We build rack network switches and need a QSFP cage with a heat sink, one port per unit.
It goes onto a finished host board, over a connector already soldered there; technicians swap modules while the rack runs.

1. Volume 200,000 a year, at no more than 3.00 USD each, assembled.
2. Modules follow SFF-8436, 18.35 mm wide and 8.5 high. The port is 18.65 x 8.8 mm, its axis 5.3 above the board. The module's latch pockets, one in each flank, are centred 4.2 above the board, with their catching faces 5.2 behind the first board hole. The module stops 29.9 mm (29.5 to 30.3) behind those faces, with 4.1 or more free behind the stop.
3. The board is 1.44 mm thick or more and may not be heated again. It has 12 plated holes of 1.05 ±0.05 mm in two rows 19.0 apart. Left row, from the first hole: 0, 9, 18, 27 and 37.6 mm. Right row: 4.5 further back. A last pair, 7.2 apart, lies at 44.7.
4. The board's edge is 5.8 mm ahead of the first hole; the connector starts 31 behind it. Bare ground copper lies between.
5. The panel's conductive gasket meets the product 7.8 mm ahead of the first hole. It needs a flat, unbroken face at least 0.7 mm wide all round the port.
6. Module shell, panel gasket and board ground must be joined electrically around the port.
7. Keep a 3.5 W module below 70 °C in 35 °C air at 2 m/s, front to back, warming by up to 10 K.
8. Insertion 40 N at most, extraction 30 N, release 6 N per latch. Hold 125 N of pull and 60 N of push. Life: 100 swaps.
9. Ports stand at 25 mm pitch. Height above the board, module fitted: 21.5 mm at most. Mass: 15 g at most.
10. Working range -40 to 85 °C.
11. The heat sink must come off at a repair bench with the cage still on the board.
12. The maker has machining, moulding, die casting, stamping, plating and assembly, with suppliers of springs, forgings, extrusions, elastomers and strip.

---

I measure from the panel gasket's face (y = 0) and the board's top (z = 0). The first hole is then at y = 7.8, the latch faces at 13.0 and the module's stop at 42.9. The hard loads are 60 N inward on the stop and 125 N outward on two latches, 62.5 N each.

**What the footprint leaves for the wall**

The hole rows lie 9.5 mm from the centre and the port's face 9.325. If the wall stands straight on its row, so that pins need no jog, half its thickness plus any lining must fit in 0.175 mm. I take 0.25 mm strip and leave 0.05 for grounding foil.

A die-cast housing would give a stiff port in one piece, but the board may not be reheated, so the pins must grip by spring force, and the latches must flex too. Cast zinc does neither well. I choose phosphor bronze, nickel plated, for cage and floor. At 200,000 a year both come from progressive dies. That asks for one thickness, bends of 0.5 mm inner radius and reliefs beside them.

Each of the 12 pins has an eye 1.2 mm wide, which closes by 0.15 in a 1.05 hole. Standoff feet set the height. Roof, walls and rear flap are one blank; two ears from the flap wrap the walls and lock on lances. The floor is a separate piece and ends at y = 37.5, ahead of the connector. Its keys bear under the walls, four tabs hold the walls from outside, and four folds of the walls close beneath it. No weld or screw is needed, which serves the price.

**Latch and stop**

Each latch is a tongue of the wall, 6.1 mm long, leaning inward by 8 degrees toward the rear. Its slope is the lead-in and its free end the catch. With the module against one wall, the tip moves 0.79 mm. The force is 3 x 110,000 x 0.0026 x 0.79 / 6.1³ = 3 N, inside the 6 N allowed.

The strain is less comfortable: 1.5 x 0.25 x 0.79 / 6.1² = 0.8%, where the strip springs back from about 0.5%. A 7.7 mm latch would stay elastic. But pulled, the latch is a strut. At its 1.5 mm tip width it buckles at π² x 110,000 x 0.00195 / (0.7 x 6.1)² = 116 N. At 7.7 mm that falls to 73 N, too near 62.5. I keep the short latch for now, but its set stays open: it needs a strip that springs back from 0.8%, or another shape.

Letting the module stop on the connector would put 60 N into solder joints. Instead a tab 11.5 mm wide bends down from the rear of the roof's window, with its face at y = 42.9. A flat module face bears at the top of the tab's flat as the tab gives, 0.625 mm below the roof's mid-plane. Bending is 60 x 0.625 / 0.12 = 313 MPa, plus 21 direct, against about 550. Round reliefs at the tab's ends lead the load into the roof.

**Getting 3.5 W out of a sliding module**

A fixed heat sink is simplest, but the module has 0.3 mm of height play. Over a pad of 380 mm², 0.3 mm of air costs 0.0003 / (0.027 x 0.00038) = 29 K/W, or 100 K. A soft filler would be dragged by every swap. So the sink rides: its pad hangs through the roof 0.3 mm into the module's path, and a 30 degree ramp lets the nose lift it.

Plain fins along the airflow come next. Four fins of 7.3 x 45 mm and the base give about 3,500 mm², but over that length air at 2 m/s takes only some 26 W/m²K: 3.5 / (26 x 0.0035) = 38 K. With air at 45 °C the module passes 80. Cutting the fins into 48 pins leaves 2,800 mm² but restarts the flow at each pin. I assume 80 W/m²K, which gives 16 K.

The section is therefore an extrusion with four fins, sawn to 45.4 mm and cross-cut by gangs of slitting saws. A cold forging would make the pins in one blow, but needs draft on slender pins and its own tool. The extrusion is cheaper to start; its cutting time is my least certain cost. Copper would spread heat better, but the sink's 1.9 cm³ would weigh 17 g against 15 for the whole product. It is 6063 aluminium, nickel plated, with the pad milled flat.

Screws would hold the sink rigidly, so a spring clip of 0.25 mm hard 301 stainless holds it. Two straps lie in grooves between the pin groups and join two rails, whose four windows snap over lances on the walls. I estimate 5 N on an empty port and 11 N on a module. A tab in the middle of each rail leans out to take a blade, so the sink comes off at the bench.

**Closing the shield**

Elastomer strips inside the port would have to live in a 0.05 mm lining, so I use 0.05 mm nickel-plated 301 foil with arched fingers. Four gaskets hook over the mouth: six fingers each above and below, three each at the sides. Flattening an arch of 4.3 mm radius strains the foil by 0.05 / (2 x 4.3) = 0.58%, close to what hard 301 bears. The hook is at the front and the rear end slides, so the arch can lengthen. A fifth gasket hooks on the floor's rear edge and joins module, floor and board copper just ahead of the connector. Its fingers point toward the incoming module, so their tips dip into pockets of the floor.

For the panel face, flanges folded out of the cage would be cheaper, but they leave open corners. A die-cast zinc collar gives one unbroken ring. It is 22.1 x 12.8 mm, with one degree of draft, and four ramped pegs snap through the side and upper gaskets into the cage. Nickel plating keeps its contact faces conductive.

**Assembly**

Nothing is bought finished; the suppliers deliver strip, foil, extruded bar and zinc. The inner gasket hooks onto the floor, the cage comes down between the floor's tabs, and its folds are closed. The four mouth gaskets go on, then the collar, which traps them. The sink drops into the window and the clip snaps down over it.

**Check against the brief**

- Price: not costed; every piece and the assembly must be priced against 3.00 USD before release. Common strip, snap joints and the absence of fasteners serve it; the sink's saw cuts work against it.
- Port: met at 18.65 x 8.8 mm over the gaskets' lands, except under the collar's two upper lugs, which press the roof in by 0.03 mm; the module still has 0.27 of play there.
- Latch to stop: met at 29.9 mm (29.5 to 30.3), with 9.2 free behind the tab. The latches' tips are centred 4.15 above the board, for pockets at 4.2: met.
- Board: met by layout. The grip, at 0.07 to 0.23 mm interference over the hole's and the eye's tolerances, is to be tested.
- Board edge and connector: met. The collar's frame ends 0.5 mm ahead of the board, and the fold of the floor's rear gasket 1.05 ahead of the connector.
- Panel face: met, 0.85 mm flat against 0.7 at its narrowest, where the notches for the side pegs cut into it; 1.1 below the port.
- Shielding: to be tested. With a module in, the sink stands at least 0.3 mm off the roof and leaves a slit. The mouth gaskets also pinch their sheets lightly and rely on the collar.
- Cooling: about 45 + 16 + 2 for the dry contact = 63 °C, to be tested.
- Insertion and extraction: not shown. The drag of latches, sink, gaskets and connector must be summed against 40 and 30 N, and tested.
- Latch release: 3 N of 6 by calculation, met.
- Pull of 125 N: 116 N buckling load against 62.5 per latch, provided the module's pocket supports the tip; to be tested.
- Push of 60 N: 334 MPa in the tab's section. The reliefs' rims may yield locally at the first full push; their peak stress is to be worked out, and the stop to be tested.
- 100 swaps: not shown, and to be tested once the latches are changed. Their set, at 0.8% strain against 0.5, is the main doubt.
- Pitch: met, 22.1 mm wide at 25.
- Height: met, 18.7 mm empty and 19.3 of 21.5 with the sink at its highest. The lift has no proper upper stop; from about 0.6 mm the grooves' ends wedge against the straps. Clip or sink must still be given one.
- Mass: met, 12 g of 15.
- Temperature: all metal, so no piece is near a limit; spring forces at both ends are to be tested.
- Sink removal: met by the pry tabs.

The collar's pegs and the inner gasket's barbs are shallow snaps, and need a pull test on first samples.

design.py (build123d, millimetres) builds the pieces and their assembly, and ends with product, the parts list, where each made piece names the folder of its shop programs. Its other words: bodies: what moves as one, the first standing still; joins: how the copies of a body hold; joints: a tree, each at 0 in the pose drawn; holds_by: the pair that keeps a setting, or hand, or load; flexible: thin and springy; stops: copies that meet at the end of a range; order: each copy with the way it comes from, and how far; show: about six seconds of the product at work; stands: false if it is held, hung or bolted down; mounted: what a wall, door or bench holds; set: formed after fitting; bends: pressed aside as the other moves; part_of: the larger machine; limbs: a latch, tab or flap that bends as part of its piece; yearly: how many are made in a year; spec: the ratings, loads, sizes and flows of such a product; tolerances: datums, sizes and fits that matter, by piece.

FILE: design.py
"""QSFP cage with riding heat sink. In the sizes, y = 0 is the collar's face and z = 0 the host board's top."""
from math import cos, degrees, hypot, radians, sin, tan

from build123d import *


SIDES = (-1, 1)  # left, right
CORNER, RELIEF = 0.15, 0.25  # least radius of a punch; notch past a bend

# Cage. Port: QSFP cage (SFF-8436), 18.65 x 8.8 over the gaskets' lands, for a module of 18.35 x 8.5
SHEET, BEND_R, PORT_H, MODULE_H = 0.25, 0.5, 8.9, 8.5
FRONT, REAR, FLOOR = 0.65, 52.6, 0.85  # the front edge lies inside the collar
HOOK_Y, HOOK_NOTCH = 0.85, 17.1  # notches in that edge locate the gaskets
ROWS, FIRST_PIN, PIN_PITCH, LAST_PITCH = 19, 7.8, 9, 10.6  # QSFP footprint (SFF-8436): 12 plated holes of 1.05
REAR_PINS, STAGGER = 7.2, PIN_PITCH / 2  # rear pair and right row
PIN_L, NECK, PIN_TIP, EYE_W, EYE_Z, EYE_SLOT, FOOT_W = 2, 0.8, 0.5, 1.2, -0.85, (1.3, 0.5), 2.8
LEFT_PINS = [FIRST_PIN + k * PIN_PITCH for k in range(4)] + [FIRST_PIN + 3 * PIN_PITCH + LAST_PITCH]
PINS = {-1: LEFT_PINS, 1: [y + STAGGER for y in LEFT_PINS]}
INNER, OUTER, MIDDLE_R = (ROWS - SHEET) / 2, (ROWS + SHEET) / 2, BEND_R + SHEET / 2
MIDDLE, CEILING, ROOF = FLOOR + PORT_H / 2, FLOOR + PORT_H, FLOOR + PORT_H + SHEET
WALL_TOP, WALL_END = CEILING - BEND_R, REAR - SHEET - BEND_R
WALL_FOOT = FLOOR + BEND_R  # notches deep enough for spring bronze's bend radius
BAY_FOOT, REAR_FOOT = 1.15, 1.6  # lower edge beside and behind the connector
ROOF_HALF, FLAP_HALF, WRAP = INNER - BEND_R, INNER - BEND_R - RELIEF, OUTER - BEND_R
OVAL_AT, OVAL, OVAL_TILT = (42.2, 8.55), (3, 2.3), 30  # its top runs round the roof's bend
EAR_Z, EAR_RIM, EAR_TIP, EAR_TONGUE_Z = 9, 51.2, 48.3, (2.2, 5)
EAR_WINDOW_AT, EAR_WINDOW = (49.8, sum(EAR_TONGUE_Z) / 2), (1.6, 1.3)


def tongue_run(length, angle):
    """How far a bent tongue's leading edge lies from its root, along the sheet."""
    return (BEND_R + SHEET) * sin(radians(angle)) + (length - radians(angle) * MIDDLE_R) * cos(radians(angle))


LATCH_WINDOW_Y, LATCH_Z, LATCH_W, LATCH_GAP = (6.7, 13.3), 3.9, 2, 0.5
LATCH_ROOT, LATCH_L, LATCH_TAPER, LATCH_ANGLE = LATCH_WINDOW_Y[0] + RELIEF, 6.1, 0.5, 8
LATCH_REACH, LATCH_SWING = LATCH_L * sin(radians(LATCH_ANGLE)), 7.5  # a module against one wall swings it so far
LATCH_TIP = LATCH_ROOT + tongue_run(LATCH_L, LATCH_ANGLE)
STOP = LATCH_TIP + 29.9  # QSFP: latch tip to the face of the module's stop, which has 4.1 or more free behind it
STOP_W, STOP_H, STOP_ROOT = 11.5, 1.8, STOP + SHEET + BEND_R  # one tab hangs from the rear of the roof's window
STOP_GAP, STOP_RELIEF, STOP_R = 0.5, 1.5, 0.7  # slits beside it end in round reliefs, which lead its load into the roof

# Floor: its tabs press the walls on its spacers, its keys bear under them, and the walls' folds close beneath it
FLOOR_END, TAB_W = 37.5, 4.7
TAB = [(100, BEND_R), 0.35, (-30, BEND_R), 0.3]  # drawn free, 0.03 into the wall; its top flares as a lead-in
KEYS = [(FRONT, 4), (36.5, FLOOR_END)]
TABS = {-1: [12.3, 30.3], 1: [16.8, 25.8]}
FOLDS = {-1: [(4.4, 5.8), (18.8, 23.8)], 1: [(4.4, 10.3), (32.3, 35.9)]}
FOLD_L, TAB_ROOT = 1, WRAP + 0.05
FLOOR_HOLE_X, FLOOR_HOLE_Y, FLOOR_HOLE = 7.2, 12.3, 2

# Gaskets; a path is a row of straights and bends (angle, inner radius)
FOIL, FOIL_R, LAND = 0.05, 0.2, 0.5
ARCH_ANGLE, ARCH_R = 20, 4.3  # so gentle that a finger springs back from flat
SLIT_FROM, SLIT_TO = 0.3, 8  # the slits run out at the fingers' tips
FLANK = FOIL + ARCH_R * tan(radians(ARCH_ANGLE / 2))
ARCH = [LAND, (ARCH_ANGLE, ARCH_R), FOIL, (-2 * ARCH_ANGLE, ARCH_R), FLANK]
ARCH_L = LAND + 3 * ARCH_R * sin(radians(ARCH_ANGLE)) + (FOIL + FLANK) * cos(radians(ARCH_ANGLE))
LEAN, HOOK_FLAT, TAIL_FLAT = 15, 1.75, 3.45  # the hook's leg leans back onto the sheet
PINCH, HOOK_FREE = 0.04, 2  # its end is drawn into the sheet; free, it closes so many degrees more, to 0.14
BULGE = 2 * (FOIL_R + FOIL) - SHEET  # its fold stands so far off the sheet
JOGGLE = (BULGE - FOIL - (2 * FOIL_R + FOIL) * (1 - cos(radians(LEAN)))) / sin(radians(LEAN))
BRIDGE = [(90, FOIL_R), FOIL, (90, FOIL_R), FOIL, (LEAN, FOIL_R), JOGGLE]
BRIDGE_L = FOIL + (FOIL_R + FOIL / 2) * sin(radians(LEAN)) + JOGGLE * cos(radians(LEAN))
HOOK_JAW, TAIL_JAW = ([*BRIDGE, (degrees(PINCH / flat) - LEAN, FOIL_R), flat] for flat in (HOOK_FLAT, TAIL_FLAT))
HOOK = [*HOOK_JAW, (-30, FOIL_R), 0.4]  # its flare leads it over the sheet
TAIL = [*TAIL_JAW, (-28, BEND_R), 1.8, (45, BEND_R), 0.25]  # free, its fingers reach 0.35 below the board's top
PEGS, HOOK_HOLE, FOIL_HOLE = (-4.35, 4.35), 1.5, (1.6, 1)  # holes in the hooks
BARB_X, PROP_X, TAIL_HOLE, TAIL_SLIT = 2, 5.6, 3.2, 4  # holes and slits in the tail
TUCK, POCKETS, POCKET_PITCH, POCKET = 0.7, 4, 4.1, (3.5, 1.3)  # the inner fingers' tips dive into the floor
WIDE_GASKET = dict(width=16.8, slits=5, pitch=2.85, gap=0.4, arch=ARCH, hook=HOOK, holes=PEGS, hole_y=HOOK_HOLE)
SIDE_GASKET = dict(WIDE_GASKET, width=7.6, slits=2, holes=(0,))
INNER_GASKET = dict(width=15.2, slits=POCKETS - 1, pitch=POCKET_PITCH, gap=1.2, arch=[*ARCH[:-1], FLANK + TUCK],
                    hook=TAIL, holes=(-PROP_X, -BARB_X, BARB_X, PROP_X), hole_y=TAIL_HOLE)

# Collar; it overhangs the host board's edge
COLLAR_W, COLLAR_H, COLLAR_D, COLLAR_R, COLLAR_RISE, COLLAR_EDGE, DRAFT = 22.1, 12.8, 1.5, 1.3, 0.4, 0.25, 1
MOUTH, MOUTH_LEAD, LIP = (2 * (INNER - FOIL), PORT_H - 2 * FOIL), 0.2, HOOK_Y - FOIL_R - FOIL  # the lip covers the gaskets' folds
SEAT_X, SEAT_Z, SEAT_R = OUTER + BULGE, ROOF - MIDDLE + BULGE, 0.4  # the seat bears on those folds
GRIP = 0.03  # the lugs bear on the hooks; the top pair keeps the roof sprung in so far
SKIN_X, SKIN_Z = OUTER + FOIL, ROOF - MIDDLE + FOIL - GRIP
RIB_X, RIB_W = 9.1, 0.8  # two ribs bear under the floor's corners
LUG_W, LUG_TIP_W, LUG_END, NOTCH = 2.6, 1.7, 2.8, BULGE
PEG_Y, PEG_W, PEG_H, PEG_LAND, PEG_HOLE = HOOK_Y + HOOK_HOLE, 1.2, 0.3, 0.2, (1.5, 0.9)  # a ramped peg under each lug
PEG_PLAY = 0.15  # the pegs drop in so far before the collar is home
PEG_FROM = PEG_Y - PEG_HOLE[1] / 2 + PEG_PLAY
LUGS = [*[(Pos(x, 0, SKIN_Z), COLLAR_H / 2 + COLLAR_RISE - SKIN_Z) for x in PEGS],  # place on the hook, the frame's height over it
        *[(Pos(side * SKIN_X) * Rot(Y=90 * side), COLLAR_W / 2 - SKIN_X) for side in SIDES]]

# Heat sink, about the middle of its shoulder; it fits either way round
SINK_Y, SINK_L, SINK_W, SINK_H = 27, 45.4, 19, 8.7
RIDGE, BASE, WEB, CHANNEL = 1.4, 1.1, 0.5, 3
FINS, FIN_ROOT, FIN_TIP, FIN_R = (7.6, 3.6), 1.45, 1.3, 0.2
ROW_PITCH, CROSS_CUT, GROUPS, GROUP_ROWS, GROOVE = 3.2, 1.8, 3, 4, 2.2
GROUP_PITCH = (GROUP_ROWS + 1) * ROW_PITCH
LIFT, MOST_LIFT = 0.3, 0.5  # by a module on the lower gaskets' lands; by the tallest, in the middle of the port
PAD_PLAY, PAD_W, PAD_STEP, RAMP_ANGLE = 0.2, 13.7, 0.15, 30  # the ramps begin above the ceiling
PAD_L, PAD_H = 30.4, ROOF - FLOOR - FOIL - MODULE_H + LIFT

# Clip; y = 0 in its middle
CLIP_T, CLIP_R, CLIP_X = 0.25, 1, OUTER + 0.025
RAIL_L, RAIL_Z, FINGER_Y, FINGER_TOP = 26, (6.1, 9.5), (2.5, 6), 11.3
PRY_W, PRY_SLIT_Z, PRY_ROOT, PRY = 4, 7.8, 8.05, [(-20, CLIP_R), 1.15]  # the pry tab leans out, to take a blade behind it
CATCH_Y, CATCH_Z, CLIP_WINDOW = 10.2, 6.9, (3, 1.4)
STRAP_W, STRAP_FLAT, DIP, STRAP_R = 1.9, 5.2, 14, CLIP_R + CLIP_T / 2
PRELOAD = 0.3  # the straps are drawn free, so far below their seats: 5 N on an empty port, 11 N on a module
SLOPE = (CLIP_X - CLIP_R - CLIP_T - STRAP_FLAT / 2 - 2 * STRAP_R * sin(radians(DIP))) / cos(radians(DIP))
STRAP = [STRAP_FLAT / 2, (DIP, CLIP_R), SLOPE, (-DIP, CLIP_R), CLIP_T, (-90, CLIP_R)]
STRAP_Z = ROOF + WEB + CLIP_T / 2 - PRELOAD
STRAP_END = STRAP_Z + STRAP_R * (1 - 2 * cos(radians(DIP))) + SLOPE * sin(radians(DIP))

# Tongues bent out of the sheet: root, heading, width, length, angle, radius at the tip, taper
LATCH = ((LATCH_ROOT, LATCH_Z), 0, LATCH_W, LATCH_L, -LATCH_ANGLE, CORNER, LATCH_TAPER)
CATCH, CATCH_W, LOCK, LOCK_W, LOCK_PLAY = (1.3, 21), 2.8, (1.15, 22), 0.8, 0.02
LANCES = [*[((SINK_Y + end * CATCH_Y, CATCH_Z + tongue_run(*CATCH)), -90, CATCH_W, *CATCH, CORNER)  # hold the clip down and lengthwise;
            for end in SIDES],  # open at their sides
          *[((SINK_Y + end * CATCH_Y, RAIL_Z[0] - 1.4), 90, 2.2, 0.9, 15, 0.35) for end in SIDES],  # stop its rail; lanced
          ((EAR_WINDOW_AT[0] - EAR_WINDOW[0] / 2 + LOCK_PLAY + tongue_run(*LOCK), EAR_WINDOW_AT[1]), 180, LOCK_W, *LOCK, CORNER)]  # lock the rear ear
BARB_LEAD = 0.65  # tongues under the floor
BARB_Y = FLOOR_END - TAIL_HOLE + BARB_LEAD
BARBS = [*[((side * BARB_X, BARB_Y), -90, PEG_W, 1.05, -13, 0) for side in SIDES],  # hook the inner gasket
         *[((side * PROP_X, BARB_Y), -90, PEG_W, 1.15, -45, 0) for side in SIDES]]  # stand on the board under it


def outline(corners):
    """A face through corners (u, v, radius)."""
    with BuildSketch() as sketch:
        Polygon(*[c[:2] for c in corners], align=None)
        for radius in sorted({r for u, v, r in corners if r}):
            fillet([p for p in sketch.vertices() if any(r == radius and hypot(p.X - u, p.Y - v) < 0.001 for u, v, r in corners)], radius)
    return sketch.sketch


def both_ways(half):
    """Corners and their mirror image about u = 0."""
    return half + [(-u, v, r) for u, v, r in half[::-1]]


def front_edge(side):
    """Corners of a gasket's notch in roof or floor, from the middle outward."""
    return [(side * HOOK_NOTCH / 2, HOOK_Y, CORNER), (side * HOOK_NOTCH / 2, FRONT, 0)]


def strip(start, heading, path, thickness=SHEET):
    """The section of bent strip, about its middle line."""
    at, way = Vector(start), Vector(1, 0).rotate(Axis.Z, heading)
    with BuildSketch() as sketch:
        with BuildLine():
            for move in path:
                line = JernArc(at, way, move[1] + thickness / 2, move[0]) if isinstance(move, tuple) else Line(at, at + way * move)
                at, way = line @ 1, line % 1
        trace(line_width=thickness)
    return sketch.sketch


def lance(plane, root, heading, width, length, angle, radius, taper=0):
    """Cuts a tongue from the sheet about plane, and bends it out."""
    place = plane.location * Pos(root) * Rot(Z=heading)
    pivot = Pos(Z=MIDDLE_R if angle > 0 else -MIDDLE_R)
    flat, bent = (outline([(0, -width / 2, 0), (u, taper - width / 2, radius), (u, width / 2, radius), (0, width / 2, 0)])
                  for u in (length, length - radians(abs(angle)) * MIDDLE_R))
    extrude(place * flat, SHEET, both=True, mode=Mode.SUBTRACT)
    extrude(place * Rot(X=90) * strip((0, 0), 0, [(angle, BEND_R)]), width / 2, both=True)
    extrude(place * pivot * Rot(Y=-angle) * pivot.inverse() * bent, SHEET / 2, both=True)


def pin(u, before, after):
    """Corners of a standoff foot with its eye-of-the-needle pin, between two heights of the lower edge."""
    half = [(FOOT_W / 2, 0, 0.4), (NECK / 2, 0, CORNER), (EYE_W / 2 + 0.08, EYE_Z, 1.4), (PIN_TIP / 2, -PIN_L, PIN_TIP / 2)]
    return [(u - FOOT_W / 2, before, CORNER), *[(u - du, z, r) for du, z, r in both_ways(half)], (u + FOOT_W / 2, after, CORNER)]


def wall_edge(side, fold=0):
    """Corners of a wall's front and lower edge: gasket's notch, pins, seats for the floor's keys, and folds of that flat length."""
    edge = lambda y: WALL_FOOT if y < FLOOR_END else BAY_FOOT if y <= PINS[side][-1] else REAR_FOOT
    step = lambda y0, y1, z, r: [(y0, edge(y0), 0.1), (y0, z, r), (y1, z, r), (y1, edge(y1), CORNER)]
    steps = [pin(y, edge(y), edge(y + FOOT_W / 2)) for y in PINS[side]] + [step(*span, FLOOR, 0) for span in KEYS]
    steps += [step(*span, WALL_FOOT - SHEET - fold, CORNER if fold else 0) for span in FOLDS[side]]
    notch = [(HOOK_Y, WALL_TOP, 0), (HOOK_Y, WALL_FOOT, CORNER), (FRONT, WALL_FOOT, 0)]
    return notch + [c for s in sorted(steps) for c in s][1:] + [(WALL_END, REAR_FOOT, CORNER)]


def floor_edge(side, tab=0):
    """Corners of the floor's long edge, front to rear: keys, spacers against the feet, and tabs of that flat length."""
    step = lambda y0, y1, x, r: [(y0, ROOF_HALF, 0.1), (y0, x, r), (y1, x, r), (y1, ROOF_HALF, CORNER)]
    steps = [step(*span, OUTER, CORNER) for span in KEYS]
    steps += [step(y - FOOT_W / 2, y + FOOT_W / 2, INNER, CORNER) for y in PINS[side] if y < FLOOR_END]
    steps += [step(y - TAB_W / 2, y + TAB_W / 2, TAB_ROOT + tab, CORNER if tab else 0) for y in TABS[side]]
    return front_edge(side) + [(side * x, y, r) for s in sorted(steps) for y, x, r in s][1:-1]


def latch_slot():
    """Corners of the U-shaped slot round a latch."""
    (start, end), tip = LATCH_WINDOW_Y, LATCH_ROOT + LATCH_L
    low, high = LATCH_Z - LATCH_W / 2, LATCH_Z + LATCH_W / 2
    nose = lambda z: [(start, z + rise, LATCH_GAP / 2 - 0.01) for rise in (0, LATCH_GAP)]
    return [(LATCH_ROOT, low, 0), (tip, low + LATCH_TAPER, CORNER), (tip, high, CORNER), *nose(high),
            (end, high + LATCH_GAP, CORNER), (end, low - LATCH_GAP, CORNER), *nose(low - LATCH_GAP)]


def roof_window(stop=0):
    """Corners of the window that locates the sink's pad, round the module's stop of that flat length"""
    half, reach = PAD_W / 2 + PAD_PLAY, PAD_L / 2 + PAD_PLAY
    beside = [(STOP_GAP, SINK_Y + reach, CORNER), (STOP_GAP, STOP, CORNER), (STOP_RELIEF, STOP, STOP_R), (STOP_RELIEF, STOP + STOP_RELIEF, STOP_R),
              (0, STOP + STOP_RELIEF, STOP_R), (0, STOP_ROOT - stop, CORNER if stop else 0)]
    return both_ways([(half, SINK_Y - reach, CORNER), (half, SINK_Y + reach, CORNER), *[(STOP_W / 2 + x, y, r) for x, y, r in beside]])


def flap_edge():
    """Corners of the rear flap's lower edge."""
    return [c for side in SIDES for c in pin(side * REAR_PINS / 2, REAR_FOOT, REAR_FOOT)]


def ear():
    """Corners of an ear, where it lies on the wall."""
    low, high = EAR_TONGUE_Z
    return [(WALL_END, EAR_Z, 0), (EAR_RIM, EAR_Z, CORNER), (EAR_RIM, high, CORNER), (EAR_TIP, high, 0.3),
            (EAR_TIP, low, 0.3), (EAR_RIM, low, CORNER), (EAR_RIM, REAR_FOOT, CORNER), (WALL_END, REAR_FOOT, 0)]


def wall(side, folded):
    """A side wall with its pins, latch, lances and folds."""
    plane = Plane.YZ.offset(ROWS / 2)
    with BuildPart() as part:
        with BuildSketch(plane):
            add(outline([*wall_edge(side), (WALL_END, WALL_TOP, 0)]))
            with Locations([(y, EYE_Z) for y in PINS[side]]):
                SlotOverall(*EYE_SLOT, rotation=90, mode=Mode.SUBTRACT)
            with Locations(OVAL_AT):
                SlotOverall(*OVAL, mode=Mode.SUBTRACT)
            with Locations((PEG_Y, MIDDLE)):
                RectangleRounded(*PEG_HOLE, CORNER, rotation=90, mode=Mode.SUBTRACT)
            add(outline(latch_slot()), mode=Mode.SUBTRACT)
        extrude(amount=SHEET / 2, both=True)
        shoulder = extrude(Plane.XZ.offset(-FRONT) * strip((ROWS / 2, WALL_TOP), 90, [(90, BEND_R)]), WALL_END - FRONT, (0, 1, 0), mode=Mode.PRIVATE)
        tangent = Pos(ROOF_HALF, 0, WALL_TOP) * Rot(Y=-OVAL_TILT) * Pos(Z=-WALL_TOP - radians(OVAL_TILT) * MIDDLE_R) * Plane.YZ.location
        with BuildSketch(tangent), Locations(OVAL_AT):
            SlotOverall(*OVAL)
        add(shoulder - extrude(amount=2 * MIDDLE_R, mode=Mode.PRIVATE))
        for tongue in LATCH, *LANCES:
            lance(plane, *tongue)
        fold = [(-90, BEND_R), FOLD_L] if folded else [radians(90) * MIDDLE_R + FOLD_L]
        for y0, y1 in FOLDS[side]:
            extrude(Plane.XZ.offset(-y0) * strip((ROWS / 2, WALL_FOOT - SHEET), -90, fold), y1 - y0, (0, 1, 0))
    return part.part if side > 0 else part.part.mirror(Plane.YZ)


def make_cage(folded=True):
    """Roof, walls and rear flap of one blank. The folds are closed once the floor is in."""
    level = CEILING + SHEET / 2
    with BuildPart() as cage:
        with BuildSketch(Plane.XY.offset(CEILING)):
            add(outline(both_ways([*front_edge(1), (ROOF_HALF, FRONT, 0), (ROOF_HALF, WALL_END, 0)])))
            add(outline(roof_window()), mode=Mode.SUBTRACT)
            with Locations([(x, PEG_Y) for x in PEGS]):
                RectangleRounded(*PEG_HOLE, CORNER, mode=Mode.SUBTRACT)
        extrude(amount=SHEET)
        extrude(Plane.YZ * strip((STOP_ROOT, level), 180, [(90, BEND_R), STOP_H - BEND_R]), STOP_W / 2, both=True)
        extrude(Plane.YZ * strip((WALL_END, level), 0, [(-90, BEND_R)]), FLAP_HALF, both=True)
        with BuildSketch(Plane.XZ.offset(-REAR)):  # rear flap
            add(outline(flap_edge() + both_ways([(WRAP, REAR_FOOT, 0), (WRAP, EAR_Z, 0), (FLAP_HALF, EAR_Z, CORNER), (FLAP_HALF, WALL_TOP, 0)])))
            with Locations((0, EYE_Z)), GridLocations(REAR_PINS, 0, 2, 1):
                SlotOverall(*EYE_SLOT, rotation=90, mode=Mode.SUBTRACT)
        extrude(amount=SHEET)
        for side, heading in zip(SIDES, (180, 0)):
            add(wall(side, folded))
            corner = strip((side * WRAP, REAR - SHEET / 2), heading, [(-90 * side, BEND_R)])
            extrude(Pos(Z=REAR_FOOT) * corner, EAR_Z - REAR_FOOT, (0, 0, 1))
            with BuildSketch(Plane.YZ.offset(side * OUTER)):
                add(outline(ear()))
                with Locations(EAR_WINDOW_AT):
                    RectangleRounded(*EAR_WINDOW, CORNER, mode=Mode.SUBTRACT)
            extrude(amount=side * SHEET)
    return cage.part


def make_floor():
    plane = Plane.XY.offset(FLOOR - SHEET / 2)
    with BuildPart() as floor:
        with BuildSketch(plane):
            add(outline(floor_edge(1) + floor_edge(-1)[::-1]))
            with Locations([(side * FLOOR_HOLE_X, FLOOR_HOLE_Y) for side in SIDES]):
                RectangleRounded(FLOOR_HOLE, FLOOR_HOLE, CORNER, mode=Mode.SUBTRACT)
            with Locations((0, FLOOR_END - ARCH_L - POCKET[1] / 2)), GridLocations(POCKET_PITCH, 0, POCKETS, 1):
                RectangleRounded(*POCKET, CORNER, mode=Mode.SUBTRACT)
        extrude(amount=SHEET / 2, both=True)
        for barb in BARBS:
            lance(plane, *barb)
        tab = extrude(Plane.XZ * strip((TAB_ROOT, FLOOR - SHEET / 2), 0, TAB), TAB_W / 2, both=True, mode=Mode.PRIVATE)
        tab = tab.fillet(CORNER, tab.faces().sort_by(Axis.Z)[-1].edges().sort_by(SortBy.LENGTH)[:2])
        for side, heading in zip(SIDES, (180, 0)):
            add([Pos(Y=y) * Rot(Z=heading) * tab for y in TABS[side]])
    return floor.part

def gasket(width, slits, pitch, gap, arch, hook, holes, hole_y):
    """Arched fingers that slide on z = 0, hooked round a sheet's edge at y = 0."""
    with BuildPart() as part:
        for heading, path, slit_from in (0, arch, SLIT_FROM), (180, hook, TAIL_SLIT):
            leg = extrude(Plane.YZ * strip((0, FOIL / 2), heading, path, FOIL), width / 2, both=True, mode=Mode.PRIVATE)
            with BuildSketch(), Locations((0, (slit_from + SLIT_TO) / 2)), GridLocations(pitch, 0, slits, 1):
                SlotOverall(SLIT_TO - slit_from, gap, rotation=90)
            add(leg - extrude(amount=ARCH_R, both=True, mode=Mode.PRIVATE))
        with BuildSketch(Plane.XY.offset(PINCH - SHEET)), Locations([(x, hole_y) for x in holes]):
            RectangleRounded(*FOIL_HOLE, CORNER)
        extrude(amount=-SHEET, mode=Mode.SUBTRACT)
    return part.part


def make_wide_gasket():
    return gasket(**WIDE_GASKET)


def make_side_gasket():
    return gasket(**SIDE_GASKET)


def make_inner_gasket():  # on the floor's rear edge, ahead of the connector
    return gasket(**INNER_GASKET)


def lug(bar):
    """A lug behind the collar, with its peg: square at the front; the ramp at its rear begins above the gasket's fold."""
    with BuildPart() as part:
        with BuildSketch(), Locations((0, PEG_Y + PEG_PLAY)):
            RectangleRounded(PEG_W, PEG_HOLE[1], CORNER)
        extrude(amount=-PEG_H)
        extrude(outline(both_ways([(LUG_W / 2, LIP, 0), (LUG_W / 2, COLLAR_D, 0), (LUG_TIP_W / 2, LUG_END, 0.4)])), bar, (0, 0, 1))
        with BuildSketch(Plane.YZ):
            Polygon((COLLAR_D - CORNER, NOTCH), (PEG_FROM, 0), (PEG_FROM, -PEG_H), (PEG_FROM + PEG_LAND, -PEG_H), (LUG_END, NOTCH),
                    (LUG_END, bar - 0.1), (COLLAR_D, bar), align=None)
        extrude(amount=LUG_W / 2, both=True, mode=Mode.INTERSECT)
    return part.part


def make_collar():
    """About the port's axis. Roof and walls spring in under its pegs, which snap through the gaskets into their holes."""
    back = Plane.XZ.offset(-COLLAR_D)
    with BuildPart() as collar:
        with BuildSketch(back), Locations((0, COLLAR_RISE)):
            RectangleRounded(COLLAR_W, COLLAR_H, COLLAR_R)
        extrude(amount=COLLAR_D, taper=DRAFT)
        fillet(collar.edges().group_by(Axis.Y)[0], COLLAR_EDGE)
        with BuildSketch(back):
            RectangleRounded(*MOUTH, CORNER)
        extrude(amount=COLLAR_D, mode=Mode.SUBTRACT)
        chamfer(collar.faces().sort_by(Axis.Y)[0].inner_wires()[0].edges(), MOUTH_LEAD)
        with BuildSketch(back):
            RectangleRounded(2 * SEAT_X, 2 * SEAT_Z, SEAT_R)
        extrude(amount=COLLAR_D - LIP, mode=Mode.SUBTRACT)
        chamfer(collar.faces().sort_by(Axis.Y)[-1].inner_wires()[0].edges(), CORNER)
        with BuildSketch(*[Plane.YZ.offset(side * RIB_X) for side in SIDES]), Locations((0, -SEAT_Z)):
            Polygon((LIP, 0), (COLLAR_D - CORNER, 0), (COLLAR_D - CORNER - BULGE, BULGE), (LIP, BULGE), align=None)
        extrude(amount=RIB_W / 2, both=True)
        for place, bar in LUGS:
            with Locations(place * Pos(Z=NOTCH)):  # the notch lets the die reach the peg
                Box(LUG_W, COLLAR_D, COLLAR_D, align=(Align.CENTER, Align.MIN, Align.MAX), mode=Mode.SUBTRACT)
            add(place * lug(bar))
    return collar.part


def sink_section(pad=PAD_H):
    """The extrusion: pad, base, four fins and the middle channel."""
    fin = both_ways([(FIN_ROOT / 2, RIDGE, FIN_R / 2), (FIN_TIP / 2, SINK_H, FIN_R)])
    return outline(both_ways([(PAD_W / 2, -pad, 0), (PAD_W / 2, 0, 0), (SINK_W / 2, 0, 0), (SINK_W / 2, RIDGE, 0),
                              *[(x + u, z, r) for x in FINS for u, z, r in fin], (CHANNEL / 2, RIDGE, 0), (CHANNEL / 2, WEB, FIN_R / 2)]))


def make_heat_sink():
    ramp = (PAD_H - PAD_STEP) / tan(radians(RAMP_ANGLE))
    with BuildPart() as sink:
        extrude(Plane.XZ * sink_section(), SINK_L / 2, both=True)
        with BuildSketch(Plane.YZ):
            Polygon((SINK_L, 0), (PAD_L / 2, 0), (PAD_L / 2, -PAD_STEP), (PAD_L / 2 - ramp, -PAD_H), (SINK_L, -PAD_H), align=None)
            mirror(about=Plane.YZ)
            with Locations((0, BASE + SINK_H / 2)), GridLocations(GROUP_PITCH, 0, GROUPS, 1), GridLocations(ROW_PITCH, 0, GROUP_ROWS + 1, 1):
                Rectangle(CROSS_CUT, SINK_H)
            with Locations((0, WEB + SINK_H / 2)), GridLocations(GROUP_PITCH, 0, GROUPS - 1, 1):
                Rectangle(GROOVE, SINK_H)  # for the clip's straps
        extrude(amount=SINK_W, both=True, mode=Mode.SUBTRACT)
    return sink.part


def rail():
    """Corners of half a rail, from its lower edge over strap and finger to the pry tab."""
    (low, high), (near, far) = RAIL_Z, FINGER_Y
    inside, outside = (GROUP_PITCH - STRAP_W) / 2, (GROUP_PITCH + STRAP_W) / 2
    return [(RAIL_L / 2, low, 0.3), (RAIL_L / 2, high, 0.3), (outside, high, 0.3), (outside, STRAP_END, 0),
            (inside, STRAP_END, 0), (inside, high, 0.3), (far, high, 0.3), (far, FINGER_TOP, CORNER), (near, FINGER_TOP, CORNER),
            (near, PRY_SLIT_Z, 0.2), (PRY_W / 2, PRY_SLIT_Z, 0.2), (PRY_W / 2, PRY_ROOT, 0)]


def make_clip():
    with BuildPart() as clip:
        with BuildSketch(Plane.YZ.offset(CLIP_X)):
            add(outline(both_ways(rail())))
            with Locations((0, CATCH_Z + CLIP_WINDOW[1] / 2)), GridLocations(2 * CATCH_Y, 0, 2, 1):
                RectangleRounded(*CLIP_WINDOW, CORNER, mode=Mode.SUBTRACT)
        extrude(amount=CLIP_T)
        for end in SIDES:
            extrude(Plane.XZ.offset(end * GROUP_PITCH / 2) * strip((0, STRAP_Z), 0, STRAP, CLIP_T), STRAP_W / 2, both=True)
        extrude(Plane.XZ * strip((CLIP_X + CLIP_T / 2, PRY_ROOT), 90, PRY, CLIP_T), PRY_W / 2, both=True)
        mirror(about=Plane.YZ)
    return clip.part


if __name__ == "__main__":
    board = Location((0, 0, PIN_L))
    wide_gasket, side_gasket = make_wide_gasket(), make_side_gasket()
    assembly = Compound(children=[
        board * make_cage(),  # Cage-1
        board * make_floor(),  # Floor-1
        board * Location((0, FLOOR_END, FLOOR), (0, 0, 180)) * make_inner_gasket(),  # Inner gasket-1
        board * Location((0, HOOK_Y, FLOOR)) * wide_gasket,  # Wide gasket-1
        board * Location((0, HOOK_Y, CEILING), (0, 180, 0)) * wide_gasket,  # Wide gasket-2
        *[board * Location((side * INNER, HOOK_Y, MIDDLE), (0, -90 * side, 0)) * side_gasket for side in SIDES],  # Side gasket
        board * Location((0, 0, MIDDLE)) * make_collar(),  # Collar-1
        board * Location((0, SINK_Y, ROOF)) * make_heat_sink(),  # Heat sink-1
        board * Location((0, SINK_Y, 0)) * make_clip(),  # Clip-1
    ])

LATCHES = {"left latch": -1, "right latch": 1}
LATCH_CORNERS = [[side * (ROWS / 2 - LATCH_REACH), LATCH_TIP - CORNER / 3, LATCH_Z + LATCH_W / 2 - CORNER / 3] for side in SIDES]
EYES = [*[[side * ROWS / 2, y + EYE_W / 2, EYE_Z] for side in SIDES for y in PINS[side]],
        *[[side * (REAR_PINS + EYE_W) / 2, REAR - SHEET / 2, EYE_Z] for side in SIDES]]
product = {
    "name": "QSFP cage with heat sink", "yearly": 200000,
    "part_of": "network switch", "stands": False, "mounted": ["Cage-1"],
    "pieces": {
        "Cage": {"folder": "cage", "material": "phosphor bronze", "finish": "#d0d2c0 nickel", "set": True},
        "Floor": {"folder": "floor", "material": "phosphor bronze", "finish": "#d0d2c0 nickel"},
        "Wide gasket": {"folder": "wide_gasket", "material": "stainless spring steel 301", "finish": "#b0b0a6 nickel", "flexible": True},
        "Side gasket": {"folder": "side_gasket", "material": "stainless spring steel 301", "finish": "#b0b0a6 nickel", "flexible": True},
        "Inner gasket": {"folder": "inner_gasket", "material": "stainless spring steel 301", "finish": "#b0b0a6 nickel", "flexible": True},
        "Collar": {"folder": "collar", "material": "zinc", "finish": "#dcded6 nickel"},
        "Heat sink": {"folder": "heat_sink", "material": "aluminium 6063-T6", "finish": "#b8b0a4 nickel"},  # electroless, over zincate
        "Clip": {"folder": "clip", "material": "stainless spring steel 301", "finish": "stainless steel", "flexible": True},
    },
    "bodies": {"cage": ["Cage-1"], "sink": ["Heat sink-1"]},
    "joins": [["Cage-1", "Floor-1", "stake"],  # tabs folded under the floor, with no upset head
              ["Wide gasket-1", "Floor-1", "clamp"],  # each hook pinches its sheet, and the collar traps it
              *[[name, "Cage-1", "clamp"] for name in ("Wide gasket-2", "Side gasket-1", "Side gasket-2")],
              ["Inner gasket-1", "Floor-1", "snap"], ["Collar-1", "Cage-1", "snap"], ["Clip-1", "Cage-1", "snap"]],
    # The module lifts the sink and ends its travel; from 0.6 its grooves' ends wedge into the straps' shoulders
    "joints": [{"name": "lift", "type": "slide", "on": "cage", "moves": "sink", "at": [0, SINK_Y, PIN_L + ROOF],
                "axis": [0, 0, 1], "range": [0, MOST_LIFT], "holds_by": "load"}],
    "stops": [{"joint": "lift", "at": 0, "between": ["Heat sink-1", "Cage-1"]}],
    "bends": [["Clip-1", "Heat sink-1"]],  # a module also flattens the gaskets' fingers, and the board closes the pins' eyes
    "limbs": [{"name": name, "of": "Cage-1", "at": [side * ROWS / 2, LATCH_ROOT, LATCH_Z], "axis": [0, 0, -side], "range": [0, LATCH_SWING],
               "box": [[side * INNER - 1, LATCH_ROOT, LATCH_Z - (LATCH_W + LATCH_GAP) / 2],
                       [side * INNER + 1, LATCH_ROOT + LATCH_L + LATCH_GAP / 2, LATCH_Z + (LATCH_W + LATCH_GAP) / 2]]}
              for name, side in LATCHES.items()],
    "order": [
        {"put": ["Floor-1"]},
        {"put": ["Inner gasket-1"], "from": [0, 1, 0], "travel": 8},
        {"put": ["Cage-1"], "from": [0, 0, 1], "travel": 5},
        {"put": ["Wide gasket-1", "Wide gasket-2", "Side gasket-1", "Side gasket-2"], "from": [0, -1, 0], "travel": 8},
        {"put": ["Collar-1"], "from": [0, -1, 0], "travel": 5},
        {"put": ["Heat sink-1"], "from": [0, 0, 1], "travel": 5},
        {"put": ["Clip-1"], "from": [0, 0, 1], "travel": 15},
    ],
    "show": [
        {"move": dict.fromkeys(LATCHES, LATCH_SWING), "seconds": 1},  # a module's flanks spread the latches
        {"move": {"lift": MOST_LIFT}, "seconds": 1},  # its nose lifts the sink
        {"move": dict.fromkeys(LATCHES, 0), "seconds": 1},  # home and latched
        {"move": dict.fromkeys(LATCHES, LATCH_SWING), "seconds": 1},  # released
        {"move": {"lift": 0}, "seconds": 1},  # the clip seats the sink again
        {"move": dict.fromkeys(LATCHES, 0), "seconds": 1},
    ],
    "tolerances": {
        "Cage": {"general": "ISO 2768-fH",  # which holds the port's height within 0.1
                 "datums": [[0, FIRST_PIN, ROOF], [-INNER, SINK_Y, MIDDLE], [0, STOP, WALL_TOP - 0.5]],
                 "features": [{"at": [INNER, SINK_Y, MIDDLE], "place": 0.11},  # the port's width, and the span of the pins' rows
                              *[{"at": at, "position": 0.1} for at in LATCH_CORNERS],  # 29.9 from the stop, within 0.05
                              *[{"at": at, "size": [-0.03, 0.03], "position": 0.1} for at in EYES]]},  # 1.2 wide in holes of 1.05
        "Floor": {"general": "ISO 2768-fH", "datums": [[0, SINK_Y, FLOOR]]},
        "Collar": {"general": "ISO 2768-fH", "datums": [[0, LIP, SEAT_Z - 0.2], [-SEAT_X, 1, 3], [0, 1, -SEAT_Z]],
                   "features": [{"at": [SEAT_X, 1, 3], "place": 0.05}, {"at": [0, 1, SEAT_Z], "place": 0.05}]},
        "Heat sink": {"general": "ISO 2768-mK", "datums": [[0, SINK_L / 2 - 2, 0]],
                      "features": [{"at": [0, 0, -PAD_H], "place": 0.025, "ra": 0.8}, {"at": [0, GROUP_PITCH / 2, WEB], "place": 0.05}]},
        "Clip": {"general": "ISO 2768-mK", "datums": [[0, GROUP_PITCH / 2, STRAP_Z - CLIP_T / 2], [-CLIP_X, 0, CATCH_Z]],
                 "features": [{"at": [CLIP_X, 0, CATCH_Z], "place": 0.15}]},  # the rails' span sets the catches' bite
    },
    # The pins also mate with the QSFP footprint; the watts are the module's, and the cage is swapped with its board
    "spec": {"mates": [["Cage-1", "QSFP cage"]], "air": {"in": [0, -1, 0], "watts": 3.5, "rise": 10},
             "size": [COLLAR_W, REAR, PIN_L + ROOF + SINK_H], "grams": 12, "celsius": [-40, 85],
             "loads": [{"on": "Cage-1", "newtons": 60, "way": [0, 1, 0], "at": [0, STOP, PIN_L + WALL_TOP]},  # a module pushed home on the stop
                       *[{"on": "Cage-1", "newtons": 125 / 2, "way": [side * LATCH_REACH / LATCH_L, -1, 0],  # pulled: a strut, its tip in the module's pocket
                          "at": [side * (ROWS / 2 - LATCH_REACH), LATCH_TIP, PIN_L + LATCH_Z + LATCH_TAPER / 2]} for side in SIDES]]},
}
